We sell kits for small robot arms and humanoids. Joints carried on one side only twist under load, so we need a dual-shaft digital servo that carries both legs of a U bracket on one axis, at opposite faces of its body.

1. Volume is 100,000 a year. Factory cost is at most 9 US dollars each, tested.
2. Stall torque is 25 kg cm (2.45 N m) at 6.8 V. Working torque is 0.8 N m, which is 0.8 kg at 100 mm, applied about half the time in air up to 35 °C.
3. No-load speed is 458 degrees a second at 6.8 V. Controlled travel is 270 degrees.
4. Users turn joints by hand with the power off. Going past the travel must break nothing.
5. Free play at the output is at most 0.5 degrees.
6. Supply is 4.8 to 6.8 V through a 300 mm lead with the usual three-way, 2.54 mm servo plug, rated 3 A. Pulses of 500 to 2,500 microseconds set the angle.
7. The driven side takes standard horns: 25-tooth spline, 5.9 mm, M3 centre screw. Each leg of the moving bracket has four M3 holes on a 14 mm circle.
8. The fixed bracket wraps the end of the body away from the joint and is screwed to both faces. We will make it to your hole pattern.
9. Size is at most 50 mm long including the lead's exit, 22 mm wide, and 62 mm high over both pivots and their screws. Mass is at most 60 g without brackets.
10. It must withstand dust and splashes to IP54.
11. A repairer must reach the electronics with a screwdriver without disturbing the gears.

The designer's answer:

## What 2.45 N m asks of a 22 mm body

A brushed motor 17 mm across leaves room for a wall on each side. It turns at 22,000 rpm at 6.8 V and gives 13 mN m at 4.5 A.

- Speed: 21,000 rpm / 458 degrees a second (76.3 rpm) = 275:1, with nothing left for drag in the gears. The winding's 22,000 rpm gives 480 degrees a second and leaves 22 for it.
- Torque: 13 mN m × 275 × 70% for a greased train = 2.50 N m. The margin is 2%.
- Supply: stalled, the winding and bridge (0.92 ohm) need 4.1 V. That is 61% duty at 6.8 V, so the lead carries 2.7 A.
- Heat: 0.8 N m needs 1.44 A, and 1.44² × 0.82 ohm = 1.7 W.

## Folding 275:1 into 50 mm

| Choice | Taken | Weighed against it | Why it loses |
|---|---|---|---|
| Gear train | Four spur meshes folded onto three axes | One axis per stage, in a row | 38.5 mm of centres plus wheel and motor radii makes 55 mm; the limit is 50 |
| | | Planetary, coaxial with the motor | The motor blocks the sensor's way to the output, and four stages of three planets need 12 planets alone |
| Second pivot | Free disc on a boss | Driven shaft right through | It displaces sensor and board; the U bracket already ties both legs |
| Motor | Brushed | Brushless | Its driver works against the 9 dollar aim |
| Angle sensor | Endless potentiometer | Magnetic encoder | Same cost aim |
| Middle body | Aluminium | Moulded nylon | Spreads the motor's heat poorly |

The output lies at x = -10 mm, the centre pin at 0.75 and the motor at 10. The meshes are 9:52, 11:50, 10:36 and 11:32, at modules 0.3, 0.3, 0.4 and 0.5. The first and third gears share the centre pin.

Folding puts the second gear on the motor's own axis. Its pin therefore stands in a bridge over the motor pinion. The second wheel is a bell that drops over that bridge, so the two share height.

## The last mesh and its bearings

At stall the last mesh carries 2.45 N m / 8 mm = 306 N, or 326 N with the 20 degree separating force. Over 3.65 mm of shared width, with a form factor of 0.3, the root sees 306 / (3.65 × 0.5 × 0.3) = 560 MPa. Brass would yield, so both gears are case-hardened steel.

The bearings are 8.9 mm apart and the mesh lies 2.7 mm from the inner one. The driven disc also takes half of the 24.5 N that hangs at 100 mm, 6 mm outside the outer bearing. In the worst pose that adds 8 N to the inner bearing or 20 N to the outer:

| Bearing | Load at stall | Static rating |
|---|---|---|
| Inner, 5 × 11 × 3 | 227 + 8 = 235 N | 282 N |
| Outer, 6 × 10 × 2.5 | 99 + 20 = 119 N | 218 N |

The inner bearing sits inside the gear, on a hollow spigot of the deck. The potentiometer's shaft passes through the spigot into a slot in the gear.

The 2 mm centre pin spans 10.5 mm between bushes. Taken as a point load, the last mesh bends it to 326 × 4.6 × 5.9 / 10.5 / 0.785 mm³, about 1,070 MPa, and the third wheel's mesh adds nearly a tenth. It is a hardened 100Cr6 pin. Brass bushes spread its load on the nylon.

## Pieces at 100,000 a year

| Piece | Material | Process | What that asks of the shape |
|---|---|---|---|
| Middle case | 6063-T6 | Extruded, sawn, milled, anodised | One connected hollow; screw passages open into it |
| Two covers, deck | PA6-GF30 | Injection moulded | Draft, ribs, straight pull |
| Motor pinion | Brass C360 | Turned, hobbed | Bore sized for a press fit |
| First wheel | 7075-T6 | Turned, broached, hobbed, hard anodised | Thinned teeth leave room for the coating |
| Second wheel | Brass C360 | Turned, broached, hobbed | Toothed hole through the crown |
| Third wheel, three pinions | 16MnCr5 | Hobbed, case-hardened | Pinion teeth turned down to stubs that press into the wheels |
| Output gear | 16MnCr5 | Metal injection moulded, bearing seats ground | Cored for even walls |
| Two discs | 6061-T6 | Turned, tapped; the driven one broached | In the driven one, a groove where the spline broach runs out |
| Two bushes | Brass C360 | Turned, reamed | Lead-ins |
| Two gaskets | Silicone | Moulded | Plain round cord |
| Grommet | EPDM | Moulded | One blade forms the lead's passage |
| Board | FR4 | Etched, reflowed | – |

The cost aim settles the output gear: one moulding gives teeth, spline, slot and bearing recess. It also puts the compound gears straight on plain pins. Motor, potentiometer, bearings, pins, screws, washer, O-rings and plug are bought.

## Keeping splashes out

A 0.8 mm cord lies outside each lip of the case. The cover's bevelled skirt wedges it into a 0.63 mm space, a squeeze of 21%. The output O-ring has the same squeeze: 0.8 mm cord in (7.25 - 5.99) / 2 = 0.63 mm. Each case screw has a ring under its head. The idler and bracket screws enter blind holes, so they need no seal.

## Bracket forces

Six 2.2 × 8 tapping screws hold the fixed bracket, four in the gear cover and two in the rear cover. The 24.5 N at 100 mm acts up to 119 mm from their centre and puts 24.5 × 119 × 10.1 / 489 = 60 N on the worst. Its direct share adds 4 N, which makes 64 N. The two end holes of the gear cover lie on a ledge 1 mm below its main face, so the bracket needs a 1 mm step there.

## Wires and current limit

The lead passes the grommet, loops back and is soldered to the board. Two wires run to the motor and three to the potentiometer. Shunts hold the winding to 4.5 A and the lead to 2.9 A. The controller drops to 1 A after 2 s of stall and stops above 55 °C. Whenever it stops the motor, it shorts the winding.

## Building and opening it

1. Press pinions, bushes and bearings into their places, with the output O-ring in before the outer bearing. Bond the potentiometer to the deck.
2. Slide the first gear under the bridge and push in both pins.
3. Seat the deck in the case and bond the motor in from the rear.
4. Add output, second and third gears with grease, then gasket, gear cover and drive disc.
5. Fit the rear gasket, thread the lead through the grommet and solder the wires. Lay board and grommet in place, then fit the rear cover, four screws and the idler disc.

The case screws run from the rear cover through to the gear cover. With them out, ten crush ribs, each 0.04 mm tight on the lip, keep the gear cover in place while the board is reached.

## Check against the brief

| Need | Verdict |
|---|---|
| 1. Cost | Not costed. Brushed motor, potentiometer, moulded covers and one-piece output gear serve it |
| 2. Stall torque | 2.50 N m calculated; to be tested, since it rests on 70% efficiency |
| 2. Working torque | To be tested. The average 0.95 W, bridge included, at 10 W/m²K warms the body by 15 K if the whole 65 cm² sheds heat, 47 K if only the aluminium does; in air at 35 °C the latter passes the 55 °C cut-off. Gripped metal burns within 10 s above about 55 °C, so the cut-off can't be higher. An aluminium fixed bracket lying on the case must help to cool it; the test must show that 0.8 N m then warms it by less than 20 K. It must also show how much hotter the case gets than the controller's sensor, and the cut-off comes down by as much |
| 3. Speed | To be tested: 22,000 rpm / 275 = 480 degrees a second, which leaves 4.6% for drag. At 6.8 V / 0.92 ohm = 7.4 A the motor would give 21 mN m, so gears, grease and seal may take 4.6% of that, 1 mN m at its shaft |
| 3. Travel | Met: ±135 degrees. A U bracket whose web stands 30 mm off the axis clears the body there, and a 2 mm fixed bracket by 30 - 42 / √2 = 0.3 mm; its legs pass 3 mm off both faces, so the fixed bracket with its screw heads must stay thinner |
| 4. Turning by hand | Going past the travel: the servo has no stop and an endless potentiometer, but a web 30 mm off the axis strikes the body at about 148 degrees, the fixed bracket sooner. What that blow does to the teeth must be worked out and tested. A quick jerk, which spins the rotor 275 times as fast: to be tested on teeth and bearings, also with the winding shorted after a cut-off, which can load them beyond stall |
| 5. Free play | Missed. Tooth thinning in the last two meshes alone gives 0.36 + 0.16 = 0.52 degrees; about 1 degree is expected with pins and spigot. Gear seats 0.065 mm too far apart open each of these meshes by 0.047 mm and add 0.34 + 0.13 degrees, which makes 1.5. Reaching 0.5 takes metal gear seats, closer fits and thicker teeth, at more cost and mass: would 1.5 degrees do? |
| 6. Supply, signal | Voltage, lead, plug and pulses: specified as asked, to be tested. Current: 2.7 A at 6.8 V. The 2.9 A limit is only 3% under the plug's 3 A; its tolerance must be worked out, and the limit lowered if it can pass 3 A |
| 7. Horns, moving bracket | Met: 25 teeth, 5.9 mm, M3 screw; four M3 on 14 mm in each disc |
| 8. Fixed bracket | Pattern: met, with the 1 mm step. Gear cover x = 7.5, y = ±7.3 and x = 17.5, y = ±3.8; rear cover x = 2, y = ±7.3. The 8 mm screws in 6.5 mm holes need 1.5 mm of plate; 1.6 mm pan heads would then touch the moving legs, so use countersunk ones. The nylon's grip at 64 N: to be tested |
| 9. Size | Met: 45.5 × 20 × 55.4 mm, of 50 × 22 × 62 |
| 9. Mass | Missed by estimate: case 10, covers and deck 11, motor 18, output group 12, other gears 9, rest 8 = 68 g without the wires, against 60 g. Motor, gears and heat-spreading case leave no cheap way to save 8 g: can you accept 68 g plus wires? |
| 10. IP54 | To be tested |
| 11. Repair | To be tested: grip of the crush ribs. Both brackets and the idler disc come off first |

Weak spots, of which the last two stay open:

- At 4.8 V the lead limit leaves √(4.8 × 2.9 / 0.92) = 3.9 A in the winding, about 2.2 N m.
- The brass second wheel will wear before its steel pinion.
- The moulded gear seats have a 0.13 mm position zone. An offset of 0.065 mm takes 0.047 mm of flank gap, nearly all that the last mesh has. Runout can take the rest and bind it, so the moulds must be corrected to measured centres.
- There is no brake; motor current and gear friction hold the joint. Without current a raised load drops, so the controller shorts the winding whenever it stops the motor, to let the load sink slowly. After 2 s of stall, 1 A gives only 2.5 / 4.5 = 0.56 N m plus friction; if the joint then runs back, the controller must short the winding too. With the supply cut the joints must turn freely by hand, so the manual must say to lower or hold the load first and to keep hands from under it. Is that enough for your kits?

The model below doesn't have the metal gear seats, closer fits and thicker teeth that 0.5 degrees of free play would take. Release must wait for the costing and tests still open above, and for your answers on free play, mass and falling loads.

design.py (build123d, millimetres) builds the pieces and their assembly, and ends with product, the parts list, where each made piece names the folder of its shop programs. Its other words: bodies: what moves as one, the first standing still; joins: how the copies of a body hold; joints: a tree, each at 0 in the pose drawn; couples: gears, screws, belts and cables; cables: drawn only; order: each copy with the way it comes from, and how far; show: about six seconds of the product at work; stands: false if it is held, hung or bolted down; mounted: what a wall, door or bench holds; beside: lies by the product; part_of: the larger machine; yearly: how many are made in a year; spec: the ratings, loads, sizes and flows of such a product; drives: what moves each axis; tools: tool points with their payload; tolerances: datums, sizes and fits that matter, by piece. Part 1 of 2:

FILE: design.py
import math
from typing import NamedTuple

from build123d import *


COVER_ON = False


class Gear(NamedTuple):
    """Involute spur teeth."""

    module: float
    teeth: int
    shift: float = 0
    addendum: float = 1
    pressure: float = 20
    backlash: float = 0.02

    @property
    def pitch_r(self):
        return self.module * self.teeth / 2

    @property
    def tip_r(self):
        return self.pitch_r + self.module * (self.addendum + self.shift)

    @property
    def root_r(self):
        return self.pitch_r - self.module * (1.25 - self.shift)


# Case
LENGTH, WIDTH, CORNER_R = 40, 20, 1.8
GEAR_COVER_H, CASE_SIDE_H = 11.5, 17.5
REAR_COVER_H = 11.5
LIP_H, LIP_IN = 1.5, 0.9
CASE_H = CASE_SIDE_H + 2 * LIP_H
CASE_WALL = 1.5
SCREW_X, SCREW_Y, PASSAGE_D = 17.4, 7.4, 2.2
EAR, EAR_GAP, CRADLE_GAP, CRADLE_X, TIP_R, HORN_R = 3, 1.8, 1.5, 4.2, 0.3, 0.6
CRADLE_RAW_D, CRADLE_D = 16.6, 17.05
ROOM_L, ROOM_W, RECESS_R = 37.1, 17.1, 2  # inside the covers and the deck's recess
LEAD_IN = 0.2
DRAFT, RIB_DRAFT = 0.75, 0.5
PLATEAU_X, RAMP, LEDGE_H, COVER_EDGE_R = 15, 0.7, 1, 0.4
REAR_PLATEAU_X, REAR_LEDGE_H, REAR_WALL, MOTOR_ROOM_D, INSIDE_R = 14.4, 1.6, 1.2, 17.7, 0.4
SKIRT_PLAY, SKIRT_LAND, SEAM_GAP = 0.2, 0.2, 0.45
CRUSH_W, CRUSH, CRUSH_PITCH_X, CRUSH_PITCH_Y = 1.5, 0.04, 14, 10  # ribs in each skirt centre it on the lip
GASKET_T, GASKET_SEAT, GLAND_H = 0.8, 0.63, 0.8  # round cord, squeezed by a fifth between shoulder and skirt
CASE_SCREW_D, CASE_SCREW_L, PILOT_D, CORNER_BOSS_R = 2, 35, 1.7, 2
RING_CORD, RING_SEAT_D, RING_SEAT_H = 0.5, 2.8, 0.75  # O-ring on the plain shank of each screw

# The fixed U bracket wraps the motor end and is screwed to both covers: six 2.2 x 8 tapping screws, up to 64 N each at stall
BRACKET_PILOT, BRACKET_DEPTH, BRACKET_BOSS_R = 1.8, 6.5, 2.2
BRACKET_X, REAR_BRACKET_X, BRACKET_Y, LEDGE_BRACKET_X, LEDGE_BRACKET_Y = 7.5, 2, 7.3, 17.5, 3.8

# Gear train, 275:1
MOTOR_PINION = Gear(0.3, 9, 0.45, addendum=0.9, backlash=0.03)
FIRST_WHEEL = Gear(0.3, 52, -0.1, addendum=0.9, backlash=0.07)  # leaves room for the hard anodising on its flanks
FIRST_PINION, SECOND_WHEEL = Gear(0.3, 11, 0.45, addendum=0.9), Gear(0.3, 50, -0.1, backlash=0.04)
SECOND_PINION, THIRD_WHEEL = Gear(0.4, 10, 0.38), Gear(0.4, 36, -0.25, addendum=0.75, backlash=0.04)  # short tips clear the output shaft
THIRD_PINION, OUTPUT_WHEEL = Gear(0.5, 11, 0.4), Gear(0.5, 32, -0.4, backlash=0.03)
OUTPUT_ROOT_R = 0.2  # fillet of the moulded teeth; the hob rounds the roots of the others
SPLINE = Gear(0.22, 25, pressure=30)  # standard 25T servo spline, 5.9 mm
MOTOR_X, CENTRES = 10, 9.25
CENTRE_X = MOTOR_X - CENTRES
OUTPUT_X = CENTRE_X - THIRD_PINION.pitch_r - OUTPUT_WHEEL.pitch_r
MOTOR_PINION_L, FIRST_W, SECOND_W, THIRD_W, OUTPUT_W = 2, 1, 2, 2.2, 3.8
FIRST_PINION_L, SECOND_PINION_L, THIRD_PINION_L = 4, 6, 6.3
FIRST_STUB_D, SECOND_STUB_D, THIRD_STUB_D, STUB_ROOT_GAP = 3.6, 4.6, 6, 0.08
STUB_LEAD_IN, BORE_LEAD_IN = 0.15, 0.1
STUB_PRESS, HARD_STUB_PRESS = 0.03, 0.02  # in aluminium and brass, in hardened steel
HARD_FLANK_PLAY, HARD_ROOT_GAP = 0.02, 0.2  # the hardened wheel grips the ground tips only, clear of flanks and root fillets
BELL_D, BELL_BORE, BELL_DEPTH, SECOND_STUB_L = 9, 6.6, 3.15, 2.5
BELL_H = BELL_DEPTH + SECOND_STUB_L
PIN_D, PIN_PRESS, CENTRE_PIN_L, SECOND_PIN_L = 2, 0.015, 15.8, 11
PIN_BORE = 2.02
END_PLAY, WHEEL_GAP, PIN_FLOAT = 0.1, 0.55, 0.3  # each pin's gears float 0.2, and wheels that overlap then stay 0.3 apart
BUSH_D, BUSH_BORE, BUSH_PRESS, BUSH_PROUD, DECK_BUSH_L, COVER_BUSH_L = 4.5, 2.01, 0.05, 0.35, 2, 3.6  # seats and thrust faces of the centre pin

# Output gear and its bearings
INNER_BEARING, OUTER_BEARING = (5, 11, 3), (6, 10, 2.5)  # 618/5 and MR106: bore, outside, width
RECESS_D, COVER_SEAT_D = INNER_BEARING[1] - 0.01, OUTER_BEARING[1] - 0.02  # the outer rings are pressed in
SPIGOT_D, SHAFT_D = INNER_BEARING[0] - 0.02, OUTER_BEARING[0] - 0.01  # the inner rings slide on
SHOULDER_D, SHOULDER_L, SEAT_L, SPLINE_D, SPLINE_ROOT_D, SPLINE_L = 6.4, 3.05, 4.5, 5.9, 5.25, 4
HUB_D, HUB_L, RELIEF_D, RELIEF_H, OUTPUT_FLOAT = 13.6, 2.3, 8.8, 0.3, 0.2
CORING_D, CORING_DEPTH, CORING_R = 11.6, 1.2, 0.5
SLOT_W, SLOT_L, SLOT_DEPTH = 1.6, 5, 1.6
OUTPUT_TAP, OUTPUT_TAP_L, OUTPUT_DRILL, OUTPUT_DRILL_L = 3, 6, 2.5, 7.5
OUTPUT_L = HUB_L + OUTPUT_W + SHOULDER_L + SEAT_L + SPLINE_L
SEAL_CORD, SEAL_GROOVE_D, SEAL_GROOVE_H, SHAFT_HOLE_D = 0.8, 7.25, 1, 6.3

# Deck and inside of the gear cover
DECK_T, DECK_PLAY = 2.5, 0.12
GATE_X, GATE_POCKET_L, GATE_POCKET_DEPTH = 6, 3, 0.5
BRIDGE_D, BRIDGE_H, BRIDGE_BORE, BRIDGE_ROOM, BRIDGE_SEAT = 6, 5, 4.22, 1.9, 2.3  # the bore pilots the motor's nose
BOSS_SHOULDER_D, BOSS_SHOULDER_H, RUN_GAP, RIB_T = 6, 1.85, 0.22, 1
BUTTRESS_D, BUTTRESS_H, BUTTRESS_T = 8, 1.55, 2
COVER_WALL, COVER_END_FLOOR, BEARING_BOSS_D, PIN_BOSS_D, BUSH_BOSS_D = 1.5, 4, 12.6, 4.6, 7.5
OUTPUT_TIP_GAP = 0.3  # to the cover's corner bosses

# Tolerances of the gear train
SEAT_SIZE, BEARING_SEAT_SIZE, SEAT_POSITION, BUSH_SEAT_POSITION = 0.04, 0.05, 0.13, 0.11  # moulded seats
WHEEL_RUNOUT, PINION_BORE_UNDER = 0.04, 0.015

# Discs and idler
DISC_D, DISC_T, DISC_HUB_D, DISC_GAP, DISC_EDGE = 19, 2.5, 8.5, 0.5, 0.3
DISC_PCD, DISC_TAP = 14, 3  # four M3 on a 14 mm circle, as on a standard 25T servo disc
DRIVE_DISC_H, DISC_WEB, DISC_HOLE_D, CHIP_GROOVE_D, CHIP_GROOVE_W = 5.1, 1.4, 3.2, 6.3, 0.8
IDLER_DISC_H, IDLER_D, IDLER_BORE, IDLER_PLAY, IDLER_PILOT, IDLER_PILOT_L = 3.2, 5.8, 6, 0.25, 2.4, 8.2
IDLER_BOSS_H = DISC_GAP + IDLER_DISC_H + IDLER_PLAY
WASHER_BORE, WASHER_D, WASHER_T = 3.2, 7, 0.5

# Screws: diameter, length, head diameter, head height, point
CASE_SCREW = CASE_SCREW_D, CASE_SCREW_L, 3.5, 1.6, 1.6
FLANGE_D, FLANGE_T = 4.4, 0.5  # of the case screws: 9 mm2 bear on the cover
OUTPUT_SCREW = OUTPUT_TAP, 6, 5.6, 2.4, 0.36
IDLER_SCREW = 2.9, 8, 5.5, 2.4, 2.3

# Motor
MOTOR_D, CAP_RIM_H, CAN_WALL = 17, 0.35, 0.35
MOTOR_L, MOTOR_SHAFT_D, MOTOR_NOSE_D, MOTOR_NOSE_H = 19, 1.5, 4.2, 1
CAP_RING_D, CAP_RING_H, CAP_BOSS_D, CAP_BOSS_H = 9.1, 0.5, 4.7, 2.1
WINDOW_Y, WINDOW_L, WINDOW_W, WINDOW_DEPTH = 6.1, 4, 2.1, 0.8
EMBOSS_X, STAKE_X, STAKE_Y, DIMPLE_PITCH = 6.2, 3.4, 4.6, 0.9
KEY_W, KEY_DEPTH = 2.2, 1.2
TAB_Y, TAB_H = 4.8, 1.4

# Potentiometer
POT_SIDE, POT_H, POT_COLLAR_D, POT_COLLAR_H, POT_SHAFT_D, POT_PITCH = 10, 4, 4.4, 0.7, 3, 2.5
BLADE_T, BLADE_LEAD_IN = SLOT_W + 0.04, 0.3  # the acetal blade is a push fit in the gear's slot, without play

# Board, grommet and lead
BOARD_L, BOARD_W, BOARD_T, BOARD_RELIEF, BOARD_NOTCH_W, BOARD_NOTCH = 19.7, 15.6, 1, 2.6, 8, 0.9
BOARD_PITCH, BOARD_ROLL = 23, -3
BOARD_X, BOARD_SUNK, BOARD_PLAY, FENCE_H = -18, 2, 0.1, 0.7  # its seat on four posts of the deck
BOARD_POSTS_X, BOARD_POST_L, BOARD_POST_W, BOARD_POST_Y = (-12.9, 1.9), 2, 1.5, 7.7
BOARD_RIBS_X, BOARD_RIB_T, BOARD_RIB_W = (-12.9, 1.3), 0.8, 1.4  # of the rear cover, over the posts
LEAD_PADS = [(2.4, y) for y in (2.6, 0, -2.6)]
MOTOR_PADS = [(18.3, y) for y in (6.4, -6.4)]
POT_PADS = [(x, -6.55) for x in (6.7, 8.3, 9.9)]
WIRE_HOLE_D, WIRE_D, POT_WIRE_D, SOLDER_D = 0.9, 1.35, 0.9, 1.7
GROMMET_W, GROMMET_H, GROMMET_NECK_W, GROMMET_NECK_H, GROMMET_SQUEEZE = 6.7, 4, 5.3, 2.8, 0.3
GROMMET_NECK_L, GROMMET_FLANGE_L, GROMMET_NOSE_L, GROMMET_TIP_W, GROMMET_TIP_H = 1.5, 1.7, 5.4, 5.9, 3.2
GROMMET_COLLAR_L, GROMMET_COLLAR_STEP, GROMMET_EDGE_R = 1.2, 0.25, 0.35
PLUG_L, PLUG_W, PLUG_T, PLUG_PITCH = 14, 7.9, 2.6, 2.54  # JR servo plug

# Levels above the head of the output screw
FACE_Z = 8
SEAM_Z = FACE_Z + GEAR_COVER_H
CASE_Z = SEAM_Z - LIP_H
SHOULDER_Z = SEAM_Z + CASE_SIDE_H
RIM_Z = SHOULDER_Z + LIP_H
DECK_Z = 23.5
MOTOR_Z = DECK_Z + DECK_T
CAP_Z = MOTOR_Z + MOTOR_L
BOARD_Z = RIM_Z - BOARD_SUNK
FIRST_Z = DECK_Z - BUSH_PROUD - END_PLAY / 2
SECOND_Z = FIRST_Z - FIRST_W - WHEEL_GAP
THIRD_Z = FIRST_Z - FIRST_PINION_L - END_PLAY
COVER_BUSH_Z = THIRD_Z - THIRD_PINION_L - END_PLAY / 2
PIN_BOSS_Z = COVER_BUSH_Z - BUSH_PROUD
PINION_Z = FIRST_Z - FIRST_W - 2 * END_PLAY
CENTRE_PIN_Z, SECOND_PIN_Z = DECK_Z - BUSH_PROUD + DECK_BUSH_L, DECK_Z - BRIDGE_H + BRIDGE_SEAT
OUTPUT_Z = DECK_Z - BOSS_SHOULDER_H - OUTPUT_FLOAT
BEARING_Z = OUTPUT_Z - HUB_L - OUTPUT_W - SHOULDER_L
DISC_Z = FACE_Z - DISC_GAP
RECESS_DEPTH = MOTOR_Z - CASE_Z
POST_H = DECK_Z - CASE_Z

CORNERS = [(sx * SCREW_X, sy * SCREW_Y) for sx in (-1, 1) for sy in (-1, 1)]
UP = (Align.CENTER, Align.CENTER, Align.MIN)
DOWN = (Align.CENTER, Align.CENTER, Align.MAX)


def level(z):
    return Plane.XY.offset(z)


def toothed(gear, tip_r=None, root_r=None):
    """The outline of a gear, with a tooth on +x."""
    tip_r, root_r = tip_r or gear.tip_r, root_r or gear.root_r
    pressure = math.radians(gear.pressure)
    base_r = gear.pitch_r * math.cos(pressure)
    thick = gear.module * (math.pi / 2 + 2 * gear.shift * math.tan(pressure)) - gear.backlash

    def half_angle(r):
        roll = math.acos(min(base_r / r, 1))
        return thick / (2 * gear.pitch_r) + math.tan(pressure) - pressure - math.tan(roll) + roll

    def at(r, angle):
        return Vector(r * math.cos(angle), r * math.sin(angle))

    pitch, flank, edges = 2 * math.pi / gear.teeth, (root_r, (root_r + tip_r) / 2, tip_r), []
    for middle in (k * pitch for k in range(gear.teeth)):
        rise = [at(r, middle - half_angle(r)) for r in flank]
        fall = [at(r, middle + half_angle(r)) for r in reversed(flank)]
        crest = [rise[-1], at(tip_r, middle), fall[0]]
        gap = [fall[-1], at(root_r, middle + pitch / 2), at(root_r, middle + pitch - half_angle(root_r))]
        edges += [Edge.make_three_point_arc(*points) for points in (rise, crest, fall, gap)]
    return Face(Wire(edges))


def socket(pinion, stub_d, tip_press, flank_press, root_gap):
    """Teeth, outer and inner radius of the hole that takes a pinion's stubs."""
    return pinion._replace(backlash=pinion.backlash + flank_press), (stub_d - tip_press) / 2, pinion.root_r + root_gap


FIRST_SOCKET = socket(FIRST_PINION, FIRST_STUB_D, STUB_PRESS, STUB_PRESS, STUB_ROOT_GAP)
SECOND_SOCKET = socket(SECOND_PINION, SECOND_STUB_D, STUB_PRESS, STUB_PRESS, STUB_ROOT_GAP)
THIRD_SOCKET = socket(THIRD_PINION, THIRD_STUB_D, HARD_STUB_PRESS, -HARD_FLANK_PLAY, HARD_ROOT_GAP)


def case_section():
    """The extruded profile: board bay, motor cradle and four open screw passages."""
    bay_x, bay_y = LENGTH / 2 - CASE_WALL, WIDTH / 2 - CASE_WALL
    with BuildSketch() as hollow:
        with Locations((-bay_x, 0)):
            Rectangle(bay_x + CRADLE_X, 2 * bay_y, align=(Align.MIN, Align.CENTER))
        with Locations(*[(EAR / 2 - bay_x, side * (bay_y - EAR / 2)) for side in (-1, 1)]):
            Rectangle(EAR, EAR, mode=Mode.SUBTRACT)
        with Locations((MOTOR_X, 0)):
            Circle(CRADLE_RAW_D / 2)
        for x, y in CORNERS:
            with Locations(Pos(x, y) * Rot(0, 0, math.degrees(math.atan2(-y, -math.copysign(SCREW_Y, x))))):
                Circle(PASSAGE_D / 2)
                Rectangle(EAR, CRADLE_GAP if x > 0 else EAR_GAP, align=(Align.MIN, Align.CENTER))
        corners = hollow.vertices()
        horns = corners.filter_by_position(Axis.X, CRADLE_X - 0.1, CRADLE_X + 0.1).filter_by_position(Axis.Y, 1 - bay_y, bay_y - 1)
        fillet(corners - horns, TIP_R)
        fillet([hollow.vertices().sort_by_distance(horn)[0] for horn in horns], HORN_R)
    with BuildSketch() as section:
        RectangleRounded(LENGTH, WIDTH, CORNER_R)
        add(hollow.sketch, mode=Mode.SUBTRACT)
    return section.sketch


def lip_outline(less=0):
    with BuildSketch() as lip:
        RectangleRounded(LENGTH - 2 * LIP_IN - less, WIDTH - 2 * LIP_IN - less, CORNER_R - LIP_IN - less / 2)
    return lip.sketch


def make_middle_case():
    """Origin: middle of the gear end."""
    with BuildPart() as case:
        extrude(case_section(), amount=CASE_H)
        with BuildSketch(level(0), level(CASE_H - LIP_H)):  # a step for each cover's skirt
            Rectangle(LENGTH + 1, WIDTH + 1)
            add(lip_outline(), mode=Mode.SUBTRACT)
        extrude(amount=LIP_H, mode=Mode.SUBTRACT)
        gear_end, *_, rear_end = case.faces().sort_by(Axis.Z)
        chamfer(gear_end.outer_wire().edges() + rear_end.outer_wire().edges(), LEAD_IN)
        with Locations((MOTOR_X, 0)):
            Cylinder(CRADLE_D / 2, CASE_H, align=UP, mode=Mode.SUBTRACT)
        with BuildSketch():  # recess for the deck
            RectangleRounded(ROOM_L, ROOM_W, RECESS_R)
        extrude(amount=RECESS_DEPTH, mode=Mode.SUBTRACT)
    return case.part


def cover_blank(height, plateau_x, ledge_h):
    """What both covers share: a drafted block with two end ledges and a skirt. Origin: middle of the outer face."""
    edge, shelf = height - SEAM_GAP, height - LIP_H
    rib_x, rib_y = (size / 2 - LIP_IN - CRUSH + SKIRT_PLAY / 2 for size in (LENGTH, WIDTH))
    with BuildPart() as blank:
        with BuildSketch(level(edge)):
            RectangleRounded(LENGTH, WIDTH, CORNER_R)
        extrude(amount=-edge, taper=DRAFT)
        with BuildSketch(Plane.XZ):
            Polygon((plateau_x, 0), (LENGTH, 0), (LENGTH, ledge_h), (plateau_x + RAMP, ledge_h), align=None)
            mirror(about=Plane.YZ)
        extrude(amount=WIDTH, both=True, mode=Mode.SUBTRACT)
        fillet(blank.edges().filter_by_position(Axis.Z, -0.01, ledge_h + 0.01), COVER_EDGE_R)
        with BuildSketch(level(edge)):  # the shelf seats hard on the lip, which sets the gasket's squeeze
            add(lip_outline(-SKIRT_PLAY))
        extrude(amount=shelf - edge, mode=Mode.SUBTRACT)
        end = blank.faces().sort_by(Axis.Z)[-1]  # its bevel wedges the gasket against lip and shoulder
        chamfer(end.inner_wires()[0].edges(), LIP_IN - SKIRT_PLAY / 2 - SKIRT_LAND, GLAND_H - SEAM_GAP, reference=end)
        with BuildSketch(level(shelf)):  # crush ribs
            with GridLocations(CRUSH_PITCH_X, 2 * rib_y, 3, 2):
                Rectangle(CRUSH_W, SKIRT_PLAY)
            with GridLocations(2 * rib_x, CRUSH_PITCH_Y, 2, 2):
                Rectangle(SKIRT_PLAY, CRUSH_W)
        extrude(amount=LIP_H - GLAND_H - 0.05)
    return blank.part


def make_gear_cover():
    """Origin: middle of the outer face."""
    shelf, bearing_top, pin_top = GEAR_COVER_H - LIP_H, BEARING_Z - FACE_Z, PIN_BOSS_Z - FACE_Z
    on_plateau = [(BRACKET_X, side * BRACKET_Y) for side in (-1, 1)]
    on_ledge = [(LEDGE_BRACKET_X, side * LEDGE_BRACKET_Y) for side in (-1, 1)]
    with BuildPart() as cover:
        add(cover_blank(GEAR_COVER_H, PLATEAU_X, LEDGE_H))
        with BuildSketch(level(shelf)):
            Rectangle(ROOM_L, ROOM_W)
            with GridLocations(ROOM_L, ROOM_W, 2, 2):  # corner bosses for the case screws
                RectangleRounded(*[2 * (ROOM_L / 2 - SCREW_X + CORNER_BOSS_R)] * 2, CORNER_BOSS_R, mode=Mode.SUBTRACT)
            with Locations((OUTPUT_X, 0)), PolarLocations(0, 2, 135, 180):  # a flat on two of them clears the output wheel
                Rectangle(OUTPUT_WHEEL.tip_r + OUTPUT_TIP_GAP, 1.5 * CORNER_BOSS_R, align=(Align.MIN, Align.CENTER))
        extrude(amount=COVER_END_FLOOR - shelf, taper=DRAFT, mode=Mode.SUBTRACT)
        with BuildSketch(level(COVER_END_FLOOR)):
            RectangleRounded(2 * (PLATEAU_X - 0.5), ROOM_W - 0.4, 1)
        extrude(amount=COVER_WALL - COVER_END_FLOOR, taper=DRAFT, mode=Mode.SUBTRACT)
        fillet(cover.edges(Select.LAST).group_by(Axis.Z)[0], INSIDE_R)
        with BuildSketch(level(COVER_WALL)):
            with Locations((OUTPUT_X, 0)):
                Circle(BEARING_BOSS_D / 2)
        extrude(amount=bearing_top - COVER_WALL, taper=DRAFT)
        with BuildSketch(level(COVER_WALL)):  # ribs tie the pin bosses to the walls and to the bearing's boss
            Rectangle(2 * PLATEAU_X, RIB_T)
            with Locations((CENTRE_X, 0), (MOTOR_X, 0)):
                Rectangle(RIB_T, ROOM_W)
            with Locations((CENTRE_X, 0)):
                Rectangle(BUSH_BOSS_D - RIB_T, 3 * RIB_T, align=(Align.MAX, Align.CENTER))
        extrude(amount=COVER_END_FLOOR - COVER_WALL - 0.3, taper=DRAFT)
        with BuildSketch(level(COVER_WALL)):
            for x, d in ((CENTRE_X, BUSH_BOSS_D), (MOTOR_X, PIN_BOSS_D)):
                with Locations((x, 0)):
                    Circle(d / 2)
        extrude(amount=pin_top - COVER_WALL, taper=DRAFT)
        for places, face, floor in ((on_plateau, 0, COVER_WALL), (on_ledge, LEDGE_H, COVER_END_FLOOR)):  # for the fixed bracket
            with BuildSketch(level(floor)):
                with Locations(*places):
                    Circle(BRACKET_BOSS_R)
            extrude(amount=face + BRACKET_DEPTH + 1 - floor, taper=DRAFT)
            with Locations(level(face)), Locations(*places):
                Cylinder(BRACKET_PILOT / 2, BRACKET_DEPTH, align=UP, mode=Mode.SUBTRACT)
                Cone(BRACKET_PILOT / 2 + LEAD_IN, BRACKET_PILOT / 2, LEAD_IN, align=UP, mode=Mode.SUBTRACT)
        with Locations((OUTPUT_X, 0, bearing_top)):  # seat for bearing MR106, groove for the O-ring
            Cylinder(COVER_SEAT_D / 2, OUTER_BEARING[2], align=DOWN, mode=Mode.SUBTRACT)
            Cylinder(SEAL_GROOVE_D / 2, OUTER_BEARING[2] + SEAL_GROOVE_H, align=DOWN, mode=Mode.SUBTRACT)
            CounterSinkHole(SHAFT_HOLE_D / 2, OUTER_BEARING[1] / 2 + LEAD_IN)
        with Locations((CENTRE_X, 0, pin_top)):
            CounterSinkHole((BUSH_D - BUSH_PRESS) / 2, BUSH_D / 2 + LEAD_IN, COVER_BUSH_L - BUSH_PROUD)
        with Locations((MOTOR_X, 0, pin_top)):
            CounterSinkHole(PIN_D / 2, PIN_D / 2 + LEAD_IN, PIN_BOSS_Z - SECOND_PIN_Z + SECOND_PIN_L + PIN_FLOAT)
        with Locations(*[(x, y, shelf) for x, y in CORNERS]):
            CounterSinkHole(PILOT_D / 2, CASE_SCREW_D / 2 + 0.05, shelf - LEDGE_H - COVER_WALL)
    return cover.part


def grommet_notch():
    """The rear cover's notch, which squeezes the grommet's neck onto the lead and the lip"""
    with BuildPart() as notch:
        with BuildSketch(Plane.YZ.offset(-LENGTH / 2)):
            with Locations((0, REAR_COVER_H - LIP_H - GROMMET_NECK_H + GROMMET_SQUEEZE)):
                Trapezoid(GROMMET_NECK_W - GROMMET_SQUEEZE / 3, LIP_H + GROMMET_NECK_H, 89, rotation=180, align=(Align.CENTER, Align.MAX))
        extrude(amount=CASE_WALL)
    return notch.part


def rear_room():
    """The hollow of the rear cover: round at the motor, with solid corners under the four screw heads"""
    shelf, bay_x = REAR_COVER_H - LIP_H, ROOM_L / 2 + 0.1
    with BuildPart() as room:
        with BuildSketch(level(shelf)):
            with Locations((-bay_x, 0)):
                Rectangle(bay_x + MOTOR_X, ROOM_W + 0.2, align=(Align.MIN, Align.CENTER))
            with Locations((-bay_x, 0)), GridLocations(0, ROOM_W + 0.2, 1, 2):
                RectangleRounded(*[2 * (bay_x - SCREW_X + CORNER_BOSS_R)] * 2, CORNER_BOSS_R, mode=Mode.SUBTRACT)
        extrude(amount=REAR_WALL - shelf, taper=DRAFT)
        with BuildSketch(level(shelf)):
            with Locations((MOTOR_X, 0)):
                Circle(MOTOR_ROOM_D / 2)
        extrude(amount=REAR_WALL - shelf, taper=DRAFT)
        with BuildSketch(Plane.XZ):  # the floor steps with the ledges
            step_x, end_floor = REAR_PLATEAU_X - 0.8, REAR_LEDGE_H + REAR_WALL
            Polygon((step_x - RAMP, 0), (LENGTH, 0), (LENGTH, end_floor), (step_x + RAMP / 2, end_floor), align=None)
            mirror(about=Plane.YZ)
        extrude(amount=WIDTH, both=True, mode=Mode.SUBTRACT)
    return room.part


def make_rear_cover():
    """Origin: middle of the outer face, the idler boss toward -z"""
    shelf, room, notch = REAR_COVER_H - LIP_H, rear_room(), grommet_notch()
    board_top = shelf + BOARD_SUNK - BOARD_T - BOARD_PLAY
    for_bracket = [(REAR_BRACKET_X, side * BRACKET_Y) for side in (-1, 1)]
    with BuildPart() as cover:
        add(cover_blank(REAR_COVER_H, REAR_PLATEAU_X, REAR_LEDGE_H))
        add(room, mode=Mode.SUBTRACT)
        for top, apart in ((board_top, BOARD_W - 0.2), (shelf, ROOM_W)):  # four ribs shut the board in on the deck's posts
            with BuildSketch(level(top)):
                with Locations(*[(x, 0) for x in BOARD_RIBS_X]), GridLocations(0, apart, 1, 2):
                    Rectangle(BOARD_RIB_T, BOARD_RIB_W)
            extrude(amount=REAR_WALL / 2 - top, taper=-RIB_DRAFT)
        with BuildSketch(level(REAR_WALL)):  # bosses for the fixed bracket, between board and motor
            with Locations(*for_bracket):
                Circle(BRACKET_BOSS_R - 0.2)
        extrude(amount=BRACKET_DEPTH + 1 - REAR_WALL, taper=DRAFT)
        with Locations(*for_bracket):
            Cylinder(BRACKET_PILOT / 2, BRACKET_DEPTH, align=UP, mode=Mode.SUBTRACT)
            Cone(BRACKET_PILOT / 2 + LEAD_IN, BRACKET_PILOT / 2, LEAD_IN, align=UP, mode=Mode.SUBTRACT)
        with Locations((OUTPUT_X, 0)):  # idler pivot, in line with the output
            Cylinder(DISC_HUB_D / 2, DISC_GAP, align=DOWN)
            Cylinder(IDLER_D / 2, IDLER_BOSS_H, align=DOWN)
            Cone(IDLER_D / 2 + 0.2, IDLER_D / 2, IDLER_PILOT_L - IDLER_BOSS_H + REAR_WALL, align=UP)
        chamfer(cover.edges().group_by(Axis.Z)[0], LEAD_IN)
        with Locations((OUTPUT_X, 0, -IDLER_BOSS_H)):
            Cylinder(IDLER_PILOT / 2, IDLER_PILOT_L, align=UP, mode=Mode.SUBTRACT)
        with Locations(*[(x, y, REAR_LEDGE_H) for x, y in CORNERS]):
            Cylinder(RING_SEAT_D / 2, RING_SEAT_H, align=UP, mode=Mode.SUBTRACT)
            Cylinder(PASSAGE_D / 2, shelf - REAR_LEDGE_H, align=UP, mode=Mode.SUBTRACT)
        add(notch, mode=Mode.SUBTRACT)
    return cover.part


def pinion_window():
    """The opening under the bridge, into which the first wheel slides to reach the motor pinion"""
    with BuildSketch() as window:
        with Locations((CENTRE_X, 0)):
            Rectangle(2 * (FIRST_WHEEL.tip_r + RUN_GAP), WIDTH)
        with Locations((MOTOR_X, 0)):
            Circle(BRIDGE_D / 2 + 0.1, mode=Mode.INTERSECT)
            Circle(BRIDGE_BORE / 2)
    return window.sketch


def make_gear_deck():
    """Origin: middle of the face toward the gears, which lie toward -z"""
    board_seat, wheel_edge = BOARD_Z - DECK_Z, CENTRE_X - FIRST_WHEEL.tip_r - RUN_GAP
    with BuildPart() as deck:
        with BuildSketch() as plate:
            Rectangle(ROOM_L - DECK_PLAY, ROOM_W - DECK_PLAY)
            with GridLocations(ROOM_L, ROOM_W, 2, 2):  # the case screws pass the corners
                RectangleRounded(*[2 * (ROOM_L / 2 - SCREW_X) + PASSAGE_D] * 2, PASSAGE_D / 2, mode=Mode.SUBTRACT)
            with Locations((GATE_X, (ROOM_W - DECK_PLAY) / 2)):  # sinks the gate's vestige below the edge that locates the deck
                Rectangle(GATE_POCKET_L, 2 * GATE_POCKET_DEPTH, mode=Mode.SUBTRACT)
        extrude(amount=DECK_T)
        with BuildSketch():  # corner posts, on which the gear cover bears
            add(plate.sketch)
            Rectangle(2 * (PLATEAU_X - 0.2), WIDTH, mode=Mode.SUBTRACT)
            Rectangle(LENGTH, 2 * (PLATEAU_X - 0.2 - MOTOR_X), mode=Mode.SUBTRACT)
            with Locations((OUTPUT_X, 0), (MOTOR_X, 0)):
                Circle(OUTPUT_WHEEL.tip_r + 0.2, mode=Mode.SUBTRACT)
        extrude(amount=-POST_H, taper=RIB_DRAFT)
        with BuildSketch():  # shoulder of the inner bearing, clear of the first wheel
            with Locations((OUTPUT_X, 0)):
                Circle(BOSS_SHOULDER_D / 2)
            with Locations((CENTRE_X, 0)):
                Circle(FIRST_WHEEL.tip_r + RUN_GAP, mode=Mode.SUBTRACT)
        extrude(amount=-BOSS_SHOULDER_H)
        with BuildSketch():  # a collar and two ribs brace the spigot against the force of the last mesh
            with Locations((OUTPUT_X, 0)):
                Circle(BUTTRESS_D / 2)
                Rectangle(BUTTRESS_T, ROOM_W - 2 * RIB_T)
            with Locations((wheel_edge - 0.05, 0)):
                Rectangle(WIDTH, WIDTH, align=(Align.MIN, Align.CENTER), mode=Mode.SUBTRACT)
        extrude(amount=-BUTTRESS_H)
        with Locations((OUTPUT_X, 0)):  # spigot for bearing 618/5
            Cylinder(SPIGOT_D / 2, BOSS_SHOULDER_H + OUTPUT_FLOAT + INNER_BEARING[2], align=DOWN)
        chamfer(deck.edges(Select.LAST).sort_by(Axis.Z)[0], LEAD_IN)
        with BuildSketch():  # bridge over the motor pinion
            with Locations((MOTOR_X, 0)):
                Circle(BRIDGE_D / 2)
        extrude(amount=-BRIDGE_H, taper=DRAFT)
        with BuildSketch(level(-BRIDGE_ROOM)):
            add(pinion_window())
        extrude(amount=BRIDGE_ROOM + DECK_T, mode=Mode.SUBTRACT)
        with Locations((MOTOR_X, 0, DECK_T)):  # lead-in for the motor's nose
            Cone(BRIDGE_BORE / 2 - LEAD_IN, BRIDGE_BORE / 2 + LEAD_IN, 2 * LEAD_IN, align=DOWN, mode=Mode.SUBTRACT)
        with BuildSketch(level(DECK_T)):  # two cheeks key the potentiometer
            with Locations((OUTPUT_X, 0)), GridLocations(0, POT_SIDE + RIB_T + 0.1, 1, 2):
                Rectangle(POT_SIDE - 2, RIB_T)
        extrude(amount=POT_H / 2, taper=DRAFT)
        with BuildSketch(level(DECK_T)):  # four posts along the case's walls carry the board
            with Locations(*[(x, 0) for x in BOARD_POSTS_X]), GridLocations(0, 2 * BOARD_POST_Y, 1, 2):
                Rectangle(BOARD_POST_L, BOARD_POST_W)
        extrude(amount=board_seat + FENCE_H - DECK_T, taper=RIB_DRAFT)
        with BuildSketch(level(board_seat)):  # their rebates locate its sides and its motor end; the case's ears stop the other end
            with Locations((BOARD_X + BOARD_L / 2, 0)):
                Rectangle(BOARD_L + 2 * BOARD_PLAY, BOARD_W + 2 * BOARD_PLAY)
        extrude(amount=FENCE_H, taper=-10, mode=Mode.SUBTRACT)
        with Locations((OUTPUT_X, 0, DECK_T)):
            CounterBoreHole((POT_SHAFT_D + 0.2) / 2, (POT_COLLAR_D + 0.04) / 2, POT_COLLAR_H + 0.1)
        with Locations((CENTRE_X, 0)):
            Cylinder((BUSH_D - BUSH_PRESS) / 2, DECK_BUSH_L - BUSH_PROUD, align=UP, mode=Mode.SUBTRACT)
            Cone(BUSH_D / 2 + BORE_LEAD_IN, BUSH_D / 2 - BORE_LEAD_IN, 2 * BORE_LEAD_IN, align=UP, mode=Mode.SUBTRACT)
        with Locations(Pos(MOTOR_X, 0, -BRIDGE_H) * Rot(180, 0, 0)):
            CounterSinkHole((PIN_D - PIN_PRESS) / 2, PIN_D / 2 + 0.1, BRIDGE_SEAT)
    return deck.part


def make_gasket():
    """A frame of round cord that clings round the outside of a lip, on the case's shoulder"""
    path = lip_outline(-GASKET_SEAT).wire()
    with BuildPart() as gasket:
        with BuildSketch(Plane(path @ 0, z_dir=path % 0)):
            Circle(GASKET_T / 2)
        sweep(path=path)
    return gasket.part


def bush(length):
    """The centre pin slides into it. Origin: the thrust face."""
    with BuildPart() as sleeve:
        Cylinder(BUSH_D / 2, length, align=DOWN)
        chamfer(sleeve.edges().filter_by(GeomType.CIRCLE), STUB_LEAD_IN)
        CounterSinkHole(BUSH_BORE / 2, PIN_D / 2 + LEAD_IN, counter_sink_angle=90)
    return sleeve.part


def make_deck_bush():
    return bush(DECK_BUSH_L)


def make_cover_bush():
    return bush(COVER_BUSH_L)


# All gears are built from z = 0, their side toward the deck, and stand head down in the servo.
def make_motor_pinion():
    with BuildPart() as pinion:
        extrude(toothed(MOTOR_PINION), amount=MOTOR_PINION_L, dir=(0, 0, 1))
        Hole((MOTOR_SHAFT_D - PIN_PRESS) / 2)
    return pinion.part


def stub_pinion(gear, length, stub_d, stub_l, on_top=False):
    """A pinion whose teeth are turned down to stubs, with a lead-in, where its wheel sits."""
    stub_r, mouth_r, outside = stub_d / 2, PIN_BORE / 2 + BORE_LEAD_IN, gear.tip_r + 1
    with BuildPart() as pinion:
        extrude(toothed(gear), amount=length, dir=(0, 0, 1))
        with BuildSketch(Plane((0, 0, length), (1, 0, 0), (0, 1, 0)) if on_top else Plane.XZ):
            Polygon((stub_r - STUB_LEAD_IN, 0), (outside, 0), (outside, stub_l), (stub_r, stub_l), (stub_r, STUB_LEAD_IN), align=None)
            Polygon((0, 0), (mouth_r, 0), (0, mouth_r), align=None)
        revolve(axis=Axis.Z, mode=Mode.SUBTRACT)
        Hole(PIN_BORE / 2)
    return pinion.part


def make_first_pinion():
    return stub_pinion(FIRST_PINION, FIRST_PINION_L, FIRST_STUB_D, FIRST_W)


def make_second_pinion():
    return stub_pinion(SECOND_PINION, SECOND_PINION_L, SECOND_STUB_D, SECOND_STUB_L)


def make_third_pinion():
    return stub_pinion(THIRD_PINION, THIRD_PINION_L, THIRD_STUB_D, THIRD_W, on_top=True)


def flat_wheel(gear, width, hole, mouth):
    """The toothed hole has a lead-in at its mouth, the face from which the pinion enters."""
    with BuildPart() as wheel:
        with BuildSketch():
            add(toothed(gear))
            add(toothed(*hole), mode=Mode.SUBTRACT)
        extrude(amount=width)
        with Locations(mouth):
            Cone(0, hole[2] + STUB_LEAD_IN, hole[2] + STUB_LEAD_IN, align=DOWN, mode=Mode.SUBTRACT)
    return wheel.part


def make_first_wheel():
    return flat_wheel(FIRST_WHEEL, FIRST_W, FIRST_SOCKET, Pos(0, 0, FIRST_W))


def make_third_wheel():
    return flat_wheel(THIRD_WHEEL, THIRD_W, THIRD_SOCKET, Rot(180, 0, 0))


def make_second_wheel():
    """A bell that covers the deck's bridge"""
    mouth_r = SECOND_SOCKET[2] + STUB_LEAD_IN
    with BuildPart() as wheel:
        extrude(toothed(SECOND_WHEEL), amount=SECOND_W, dir=(0, 0, 1))
        Cylinder(BELL_D / 2, BELL_H, align=UP)
        chamfer(wheel.edges().sort_by(Axis.Z)[-1], LEAD_IN)
        Cylinder(BELL_BORE / 2, BELL_DEPTH, align=UP, mode=Mode.SUBTRACT)
        extrude(toothed(*SECOND_SOCKET), amount=BELL_H, dir=(0, 0, 1), mode=Mode.SUBTRACT)
        with Locations((0, 0, BELL_H)):
            Cone(0, mouth_r, mouth_r, align=DOWN, mode=Mode.SUBTRACT)
    return wheel.part


def make_output_gear():
    """Wheel, bearing seats and spline in one piece"""
    recess_h = INNER_BEARING[2]
    face, spline = HUB_L + OUTPUT_W, OUTPUT_L - SPLINE_L
    with BuildPart() as gear:
        Cylinder(HUB_D / 2, HUB_L, align=UP)
        with BuildSketch(level(HUB_L)) as wheel:
            add(toothed(OUTPUT_WHEEL))
            fillet([v for v in wheel.vertices() if math.hypot(v.X, v.Y) < OUTPUT_WHEEL.pitch_r], OUTPUT_ROOT_R)
        extrude(amount=OUTPUT_W)
        with Locations((0, 0, face)):  # cored between rim and shaft, with round corners
            Cylinder(CORING_D / 2, CORING_DEPTH, align=DOWN, mode=Mode.SUBTRACT)
        Cylinder(SHOULDER_D / 2, face + SHOULDER_L, align=UP)
        fillet(gear.edges().filter_by_position(Axis.Z, face - CORING_DEPTH - 0.01, face - CORING_DEPTH + 0.01).filter_by(GeomType.CIRCLE), CORING_R)
        Cylinder(SHAFT_D / 2, spline, align=UP)  # seat for bearing MR106, track of the O-ring
        with BuildSketch(level(spline)):
            add(toothed(SPLINE, SPLINE_D / 2, SPLINE_ROOT_D / 2))
        extrude(amount=SPLINE_L)
        with BuildSketch(Plane.XZ):  # lead-in of the spline
            Polygon((SPLINE_D / 2 - DISC_EDGE, OUTPUT_L), (SPLINE_D / 2 + DISC_EDGE, OUTPUT_L - 2 * DISC_EDGE), (SPLINE_D / 2 + DISC_EDGE, OUTPUT_L), align=None)
        revolve(axis=Axis.Z, mode=Mode.SUBTRACT)
        Cylinder(RECESS_D / 2, recess_h, align=UP, mode=Mode.SUBTRACT)  # seat for bearing 618/5
        Cone(RECESS_D / 2 + LEAD_IN, RECESS_D / 2, LEAD_IN, align=UP, mode=Mode.SUBTRACT)
        Cylinder(RELIEF_D / 2, recess_h + RELIEF_H, align=UP, mode=Mode.SUBTRACT)
        with BuildSketch(level(recess_h + RELIEF_H)):  # drives the potentiometer
            SlotOverall(SLOT_L, SLOT_W)
        extrude(amount=SLOT_DEPTH, mode=Mode.SUBTRACT)
        chamfer(gear.edges(Select.LAST).group_by(Axis.Z)[0], LEAD_IN)
        with Locations((0, 0, OUTPUT_L)):
            Hole(OUTPUT_TAP / 2, OUTPUT_TAP_L)
            Hole(OUTPUT_DRILL / 2, OUTPUT_DRILL_L)
    return gear.part


def disc_blank(height):
    """Flange, pilot and tapped holes for a leg of the U bracket. Origin: the face toward the servo."""
    with BuildPart() as disc:
        Cylinder(DISC_D / 2, DISC_T, align=UP)
        chamfer(disc.edges().filter_by(GeomType.CIRCLE), DISC_EDGE)
        Cylinder(DISC_HUB_D / 2, height, align=UP)
        chamfer(disc.edges().sort_by(Axis.Z)[-1], DISC_EDGE)
        with PolarLocations(DISC_PCD / 2, 4):
            Hole(DISC_TAP / 2)
    return disc.part


DISC_SOCKET = SPLINE._replace(backlash=0), SPLINE_D / 2 + 0.03, SPLINE_ROOT_D / 2 + 0.025


def make_drive_disc():
    floor, mouth_r = DRIVE_DISC_H - DISC_WEB, DISC_SOCKET[1] + 0.05
    with BuildPart() as disc:
        add(disc_blank(DRIVE_DISC_H))
        extrude(toothed(*DISC_SOCKET), amount=floor, dir=(0, 0, 1), mode=Mode.SUBTRACT)  # 25T servo spline
        Cone(mouth_r, 0, mouth_r, align=UP, mode=Mode.SUBTRACT)
        with Locations((0, 0, floor)):  # the broach runs out into this groove, and its chips fall free
            Cylinder(CHIP_GROOVE_D / 2, CHIP_GROOVE_W, align=DOWN, mode=Mode.SUBTRACT)
        Hole(DISC_HOLE_D / 2)
    return disc.part


def make_idler_disc():
    with BuildPart() as disc:
        add(disc_blank(IDLER_DISC_H))
        Hole(IDLER_BORE / 2)
    return disc.part


def board_outline():
    """Corners of the board, and the middles of its arcs: (start, middle or None, end)."""
    y, r, notch = BOARD_W / 2, BOARD_RELIEF, BOARD_NOTCH_W / 2
    bulge = r * math.sqrt(0.5)
    return [
        ((0, r - y), (bulge, bulge - y), (r, -y)),
        ((r, -y), None, (BOARD_L, -y)),
        ((BOARD_L, -y), None, (BOARD_L, -notch)),
        ((BOARD_L, -notch), (BOARD_L - BOARD_NOTCH, 0), (BOARD_L, notch)),
        ((BOARD_L, notch), None, (BOARD_L, y)),
        ((BOARD_L, y), None, (r, y)),
        ((r, y), (bulge, y - bulge), (0, y - r)),
        ((0, y - r), None, (0, r - y)),
    ]


def make_board():
    """Origin: middle of the lead edge, on the inner face."""
    with BuildPart() as board:
        with BuildSketch():
            with BuildLine():
                for start, middle, end in board_outline():
                    ThreePointArc(start, middle, end) if middle else Line(start, end)
            make_face()
            with Locations(*LEAD_PADS, *MOTOR_PADS):
                Circle(WIRE_HOLE_D / 2, mode=Mode.SUBTRACT)
        extrude(amount=BOARD_T)
    return board.part


def lead_passage():
    """Follows the three wires of the ribbon"""
    with BuildSketch(Plane.YZ) as passage:
        with GridLocations(WIRE_D, 0, 3, 1):
            Circle((WIRE_D + 0.05) / 2)
        Rectangle(2 * WIRE_D, WIRE_D / 2)
    return passage.sketch


def make_grommet():
    """Origin: middle of the neck; the nose points to -x."""
    neck, step = GROMMET_NECK_L / 2, 2 * GROMMET_COLLAR_STEP
    with BuildPart() as grommet:
        with BuildSketch(Plane.YZ.offset(-neck - GROMMET_COLLAR_L)):
            RectangleRounded(GROMMET_W, GROMMET_H, 0.7)
        extrude(amount=GROMMET_COLLAR_L)
        with BuildSketch(Plane.YZ.offset(neck)):
            RectangleRounded(GROMMET_W, GROMMET_H, 0.7)
        extrude(amount=GROMMET_FLANGE_L)
        fillet([edge for face in grommet.faces().filter_by(Axis.X) for edge in face.edges()], GROMMET_COLLAR_STEP - 0.05)
        with BuildSketch(Plane.YZ.offset(-neck - GROMMET_COLLAR_L)):
            RectangleRounded(GROMMET_W - step, GROMMET_H - step, 0.7)
        with BuildSketch(Plane.YZ.offset(-neck - GROMMET_NOSE_L)):
            RectangleRounded(GROMMET_TIP_W, GROMMET_TIP_H, 0.7)
        loft()
        fillet(grommet.edges().group_by(Axis.X)[0], GROMMET_EDGE_R)
        with BuildSketch(Plane.YZ):
            RectangleRounded(GROMMET_NECK_W, GROMMET_NECK_H, 0.2)
        extrude(amount=neck, both=True)
        with Locations((-neck, 0, 0)):  # a foot fills the notch outside the lip, and presses the gasket there
            Box(LIP_IN + 0.1, GROMMET_NECK_W, GROMMET_NECK_H / 2 + LIP_H - GASKET_SEAT - GROMMET_SQUEEZE / 3, align=(Align.MIN, Align.CENTER, Align.MAX))
        extrude(lead_passage(), amount=LENGTH, both=True, mode=Mode.SUBTRACT)
    return grommet.part


# Bought parts
def dimples():
    """A staggered grid on both flanks of the motor's cap, clear of ring, rim, windows, stakes and embosses."""
    grid = [((column + row % 2 / 2) * DIMPLE_PITCH, row * DIMPLE_PITCH) for column in range(9) for row in range(-8, 9)]
    flank = [(x, y) for x, y in grid if CAP_RING_D / 2 + 0.7 < math.hypot(x, y) < MOTOR_D / 2 - 0.8 and x > WINDOW_L / 2 + 0.4
             and math.hypot(x - STAKE_X, abs(y) - STAKE_Y) > 1.3 and (abs(x - EMBOSS_X) > 0.9 or abs(y) > 1.3)]
    return [(side * x, y) for x, y in flank for side in (-1, 1)]

def make_motor_can():
    """Origin: middle of the front face; the end cap lies toward +z."""
    ring, boss = CAP_RING_D / 2, CAP_BOSS_D / 2
    with BuildPart() as can:
        Cylinder(MOTOR_D / 2, MOTOR_L, align=UP)
        fillet(can.edges().sort_by(Axis.Z)[0], 0.6)
        Cylinder(MOTOR_NOSE_D / 2, MOTOR_NOSE_H, align=DOWN)
        with BuildSketch(Plane.XZ) as dome:  # raised ring and closed bearing boss
            with Locations((0, MOTOR_L)):
                Polygon((0, 0), (ring, 0), (ring - 0.7, CAP_RING_H), (boss + 0.1, CAP_RING_H), (boss, CAP_BOSS_H), (0, CAP_BOSS_H), align=None)
            fillet(dome.vertices().filter_by_position(Axis.X, 1, ring - 0.1), 0.55)
        revolve(axis=Axis.Z)
        with BuildSketch(level(MOTOR_L)):  # rim of the can, staked over the cap
            Circle(MOTOR_D / 2)
            Circle(MOTOR_D / 2 - CAN_WALL, mode=Mode.SUBTRACT)
            with PolarLocations(MOTOR_D / 2, 4, 45):
                Rectangle(2, 1.4, mode=Mode.SUBTRACT)
            with Locations((0, MOTOR_D / 2)):
                Rectangle(KEY_W, 2, mode=Mode.SUBTRACT)
        extrude(amount=CAP_RIM_H)
        with Locations((0, MOTOR_D / 2, MOTOR_L)):  # a notch of the can keys the cap
            Box(KEY_W, 2 * CAN_WALL, KEY_DEPTH, align=DOWN, mode=Mode.SUBTRACT)
        with BuildSketch(level(MOTOR_L)):  # stakes of the rim and of the brush holder
            with PolarLocations(MOTOR_D / 2 - 0.45, 4, 45):
                Rectangle(0.7, 1)
            with GridLocations(2 * STAKE_X, 2 * STAKE_Y, 2, 2):
                Circle(1)
                Circle(0.3, mode=Mode.SUBTRACT)
        extrude(amount=0.2)
        with BuildSketch(level(MOTOR_L)):  # two sunk embosses
            with GridLocations(2 * EMBOSS_X, 0, 2, 1):
                RectangleRounded(1.4, 2.1, 0.3)
        extrude(amount=-0.25, taper=20, mode=Mode.SUBTRACT)
        with BuildSketch(level(MOTOR_L)):
            with GridLocations(0, 2 * WINDOW_Y, 1, 2):
                RectangleRounded(WINDOW_L, WINDOW_W, 0.3)
        extrude(amount=-WINDOW_DEPTH, mode=Mode.SUBTRACT)
        with BuildSketch(level(MOTOR_L)):  # planishing dimples
            with Locations(*dimples()):
                Circle(0.11)
        extrude(amount=-0.06, mode=Mode.SUBTRACT)
        with Locations((0, 0, -MOTOR_NOSE_H)):
            Cylinder(MOTOR_SHAFT_D / 2 + 0.02, MOTOR_L, align=UP, mode=Mode.SUBTRACT)
    return can.part


def make_motor_shaft():
    with BuildPart() as shaft:
        with Locations((0, 0, MOTOR_L - MOTOR_NOSE_H - 0.05)):
            Cylinder(MOTOR_SHAFT_D / 2, MOTOR_L - MOTOR_NOSE_H - 0.05 + MOTOR_Z - PINION_Z, align=DOWN)
        chamfer(shaft.edges().sort_by(Axis.Z)[0], LEAD_IN)
    return shaft.part


def make_motor_insulator():
    """Origin: middle of the end cap."""
    with BuildPart() as insulator:
        with BuildSketch(level(-WINDOW_DEPTH)):
            with Locations((0, WINDOW_Y)):
                RectangleRounded(WINDOW_L, WINDOW_W, 0.3)
        extrude(amount=WINDOW_DEPTH - 0.2)
    return insulator.part


def make_motor_tab():
    """A solder tab, bent inward, with its bead. Origin: middle of the end cap."""
    with BuildPart() as tab:
        with Locations((0, TAB_Y, TAB_H)):
            Box(1.7, 1.8, 1.3)
        fillet(tab.edges(), 0.55)
        with BuildSketch(Plane.YZ):
            with BuildLine():
                Polyline((WINDOW_Y, -0.2), (WINDOW_Y, 0.5), (TAB_Y, TAB_H))
                offset(amount=0.2, side=Side.LEFT, kind=Kind.INTERSECTION)
            make_face()
        extrude(amount=0.6, both=True)
    return tab.part


def make_pot_body():
    """Origin: middle of the face that lies on the deck"""
    with BuildPart() as pot:
        with BuildSketch():
            RectangleRounded(POT_SIDE, POT_SIDE, 1)
        extrude(amount=POT_H)
        Cylinder(POT_COLLAR_D / 2, POT_COLLAR_H, align=DOWN)
        with Locations((POT_SIDE / 2, 0, POT_H - 0.5)), GridLocations(0, POT_PITCH, 1, 3):
            Box(3, 1, 0.3)
        with Locations((0, 0, POT_H / 2)):
            Cylinder(POT_SHAFT_D / 2 + 0.02, POT_H + POT_COLLAR_H, align=DOWN, mode=Mode.SUBTRACT)
    return pot.part


def make_pot_shaft():
    blade = MOTOR_Z - OUTPUT_Z + INNER_BEARING[2]
    with BuildPart() as shaft:
        with BuildSketch(level(POT_H / 2 - 0.05)):
            Circle(POT_SHAFT_D / 2)
        extrude(amount=-(POT_H / 2 - 0.05 + blade + SLOT_DEPTH))
        chamfer(shaft.edges().sort_by(Axis.Z)[0], LEAD_IN)
        with BuildSketch(Plane.YZ):  # two flats, with a lead-in
            flat, tip = BLADE_T / 2, -blade - SLOT_DEPTH
            Polygon((flat - BLADE_LEAD_IN, tip), (POT_SHAFT_D, tip), (POT_SHAFT_D, -blade), (flat, -blade), (flat, tip + BLADE_LEAD_IN), align=None)
            mirror(about=Plane.YZ)
        extrude(amount=POT_SHAFT_D, both=True, mode=Mode.SUBTRACT)
    return shaft.part


def make_ring(bore, outside, width):
    with BuildPart() as ring:
        Cylinder(outside / 2, width, align=UP)
        Hole(bore / 2)
    return ring.part


def make_bearing(bore, outside, width):
    """Inner and outer ring"""
    split = bore + 0.3 * (outside - bore)
    return make_ring(bore, split, width), make_ring(split + 0.05, outside, width)


def make_pin(length):
    with BuildPart() as pin:
        Cylinder(PIN_D / 2, length, align=DOWN)
        chamfer(pin.edges().filter_by(GeomType.CIRCLE), 0.15)
    return pin.part


def make_o_ring(bore, cord):
    with BuildPart() as ring:
        Torus((bore + cord) / 2, cord / 2)
    return ring.part


def make_screw(d, length, head_d, head_h, point):
    """Pan head with a cross recess"""
    with BuildPart() as screw:
        Cylinder(head_d / 2, head_h, align=UP)
        fillet(screw.edges().sort_by(Axis.Z)[-1], head_h / 2)
        Cylinder(d / 2, length, align=DOWN)
        with BuildSketch(Plane.XZ):
            Polygon((d / 2, point - length), (max(d / 2 - point, 0.2), -length), (d / 2, -length), align=None)
        revolve(axis=Axis.Z, mode=Mode.SUBTRACT)
        with BuildSketch(level(head_h)):
            Rectangle(head_d / 2, d / 4)
            Rectangle(d / 4, head_d / 2)
        extrude(amount=-0.6 * head_h, mode=Mode.SUBTRACT)
    return screw.part


def make_case_screw():
    """Washer head"""
    with BuildPart() as screw:
        add(make_screw(*CASE_SCREW))
        Cylinder(FLANGE_D / 2, FLANGE_T, align=UP)
    return screw.part


def make_plug():
    """Origin: under the wire entry; the sockets open toward +x"""
    with BuildPart() as plug:
        Box(PLUG_L, PLUG_W, PLUG_T, align=(Align.MIN, Align.CENTER, Align.MIN))
        chamfer(plug.edges().filter_by(Axis.X).group_by(Axis.Z)[-1], 0.5)
        with Locations((PLUG_L, 0, PLUG_T / 2)), GridLocations(0, PLUG_PITCH, 1, 3):
            Box(12, 0.9, 0.9, mode=Mode.SUBTRACT)
        with Locations((0.6 * PLUG_L, 0, PLUG_T)), GridLocations(0, PLUG_PITCH, 1, 3):
            Box(3, 1.4, 0.8, mode=Mode.SUBTRACT)
    return plug.part


def meshed(angle, gear, other, toward):
    """The angle at which the other gear, lying toward that direction, meshes with the first."""
    return toward + 180 + 180 / other.teeth - (angle - toward) * gear.teeth / other.teeth


def head_down(x, z, angle=0):
    return Pos(x, 0, z) * Rot(0, 0, angle) * Rot(180, 0, 0)


THIRD_ANGLE = meshed(0, OUTPUT_WHEEL, THIRD_PINION, 0)
SECOND_ANGLE = meshed(THIRD_ANGLE, THIRD_WHEEL, SECOND_PINION, 0)
FIRST_ANGLE = meshed(SECOND_ANGLE, SECOND_WHEEL, FIRST_PINION, 180)
ROTOR_ANGLE = meshed(FIRST_ANGLE, FIRST_WHEEL, MOTOR_PINION, 0)

if COVER_ON:
    BOARD = Pos(BOARD_X, 0, BOARD_Z)
    GROMMET = Pos((CASE_WALL - LENGTH) / 2 - 0.05, 0, RIM_Z + GROMMET_NECK_H / 2 - GROMMET_SQUEEZE / 3)
    REAR_GASKET = Pos(0, 0, SHOULDER_Z + GASKET_SEAT / 2)
    REAR = head_down(0, SHOULDER_Z + REAR_COVER_H)
    SCREWS = [Pos(x, y, SHOULDER_Z + REAR_COVER_H - REAR_LEDGE_H) for x, y in CORNERS]
else:
    BOARD = Pos(-17.3, 0.05, 35.4) * Rot(0, -BOARD_PITCH, 0) * Rot(BOARD_ROLL, 0, 0)
    GROMMET = Pos(-20.2, 0, RIM_Z + 2.15) * Rot(0, 0, 9) * Rot(0, -10, 0)
    REAR_GASKET = Pos(75, 32, GASKET_T / 2)
    REAR = Pos(57, 0, -SEAM_GAP) * Rot(0, 0, 90) * head_down(0, REAR_COVER_H)
    SCREWS = [Pos(70 + 4.8 * k, 17, FLANGE_D / 2) * Rot(-88, 0, 0) for k in range(4)]
PLUG = Pos(4, 16, 0)
IDLER = REAR * Pos(OUTPUT_X, 0, 0) * Rot(180, 0, 0)
MOTOR_CAP = Pos(MOTOR_X, 0, CAP_Z)

if __name__ == "__main__":
    gasket, insulator, tab = make_gasket(), make_motor_insulator(), make_motor_tab()
    case_screw, screw_ring = make_case_screw(), make_o_ring(CASE_SCREW_D, RING_CORD)
    deck_race, gear_race = make_bearing(*INNER_BEARING)
    shaft_race, cover_race = make_bearing(*OUTER_BEARING)
    assembly = Compound(children=[
        Pos(0, 0, CASE_Z) * make_middle_case(),  # Middle case-1
        Pos(0, 0, FACE_Z) * make_gear_cover(),  # Gear cover-1
        Pos(0, 0, DECK_Z) * make_gear_deck(),  # Gear deck-1
        Pos(0, 0, SEAM_Z - GASKET_SEAT / 2) * gasket,  # Gasket-1
        Pos(MOTOR_X, 0, MOTOR_Z) * make_motor_can(),  # Motor-1
        Pos(MOTOR_X, 0, MOTOR_Z) * make_motor_shaft(),  # Motor shaft-1
        *[MOTOR_CAP * Rot(0, 0, angle) * insulator for angle in (0, 180)],  # Motor insulator
        *[MOTOR_CAP * Rot(0, 0, angle) * tab for angle in (0, 180)],  # Motor tab
        head_down(MOTOR_X, PINION_Z + MOTOR_PINION_L, ROTOR_ANGLE) * make_motor_pinion(),  # Motor pinion-1
        head_down(CENTRE_X, FIRST_Z, FIRST_ANGLE) * make_first_wheel(),  # First wheel-1
        head_down(CENTRE_X, FIRST_Z, FIRST_ANGLE) * make_first_pinion(),  # First pinion-1
        head_down(MOTOR_X, SECOND_Z, SECOND_ANGLE) * make_second_wheel(),  # Second wheel-1
        head_down(MOTOR_X, SECOND_Z - BELL_DEPTH, SECOND_ANGLE) * make_second_pinion(),  # Second pinion-1
        head_down(CENTRE_X, THIRD_Z - THIRD_PINION_L + THIRD_W, THIRD_ANGLE) * make_third_wheel(),  # Third wheel-1
        head_down(CENTRE_X, THIRD_Z, THIRD_ANGLE) * make_third_pinion(),  # Third pinion-1
        head_down(OUTPUT_X, OUTPUT_Z) * make_output_gear(),  # Output gear-1
        head_down(CENTRE_X, DECK_Z - BUSH_PROUD) * make_deck_bush(),  # Deck bush-1
        Pos(CENTRE_X, 0, COVER_BUSH_Z) * make_cover_bush(),  # Cover bush-1
        Pos(CENTRE_X, 0, CENTRE_PIN_Z) * make_pin(CENTRE_PIN_L),  # Centre pin-1
        Pos(MOTOR_X, 0, SECOND_PIN_Z) * make_pin(SECOND_PIN_L),  # Second pin-1
        head_down(OUTPUT_X, OUTPUT_Z) * deck_race,  # Deck bearing inner ring-1
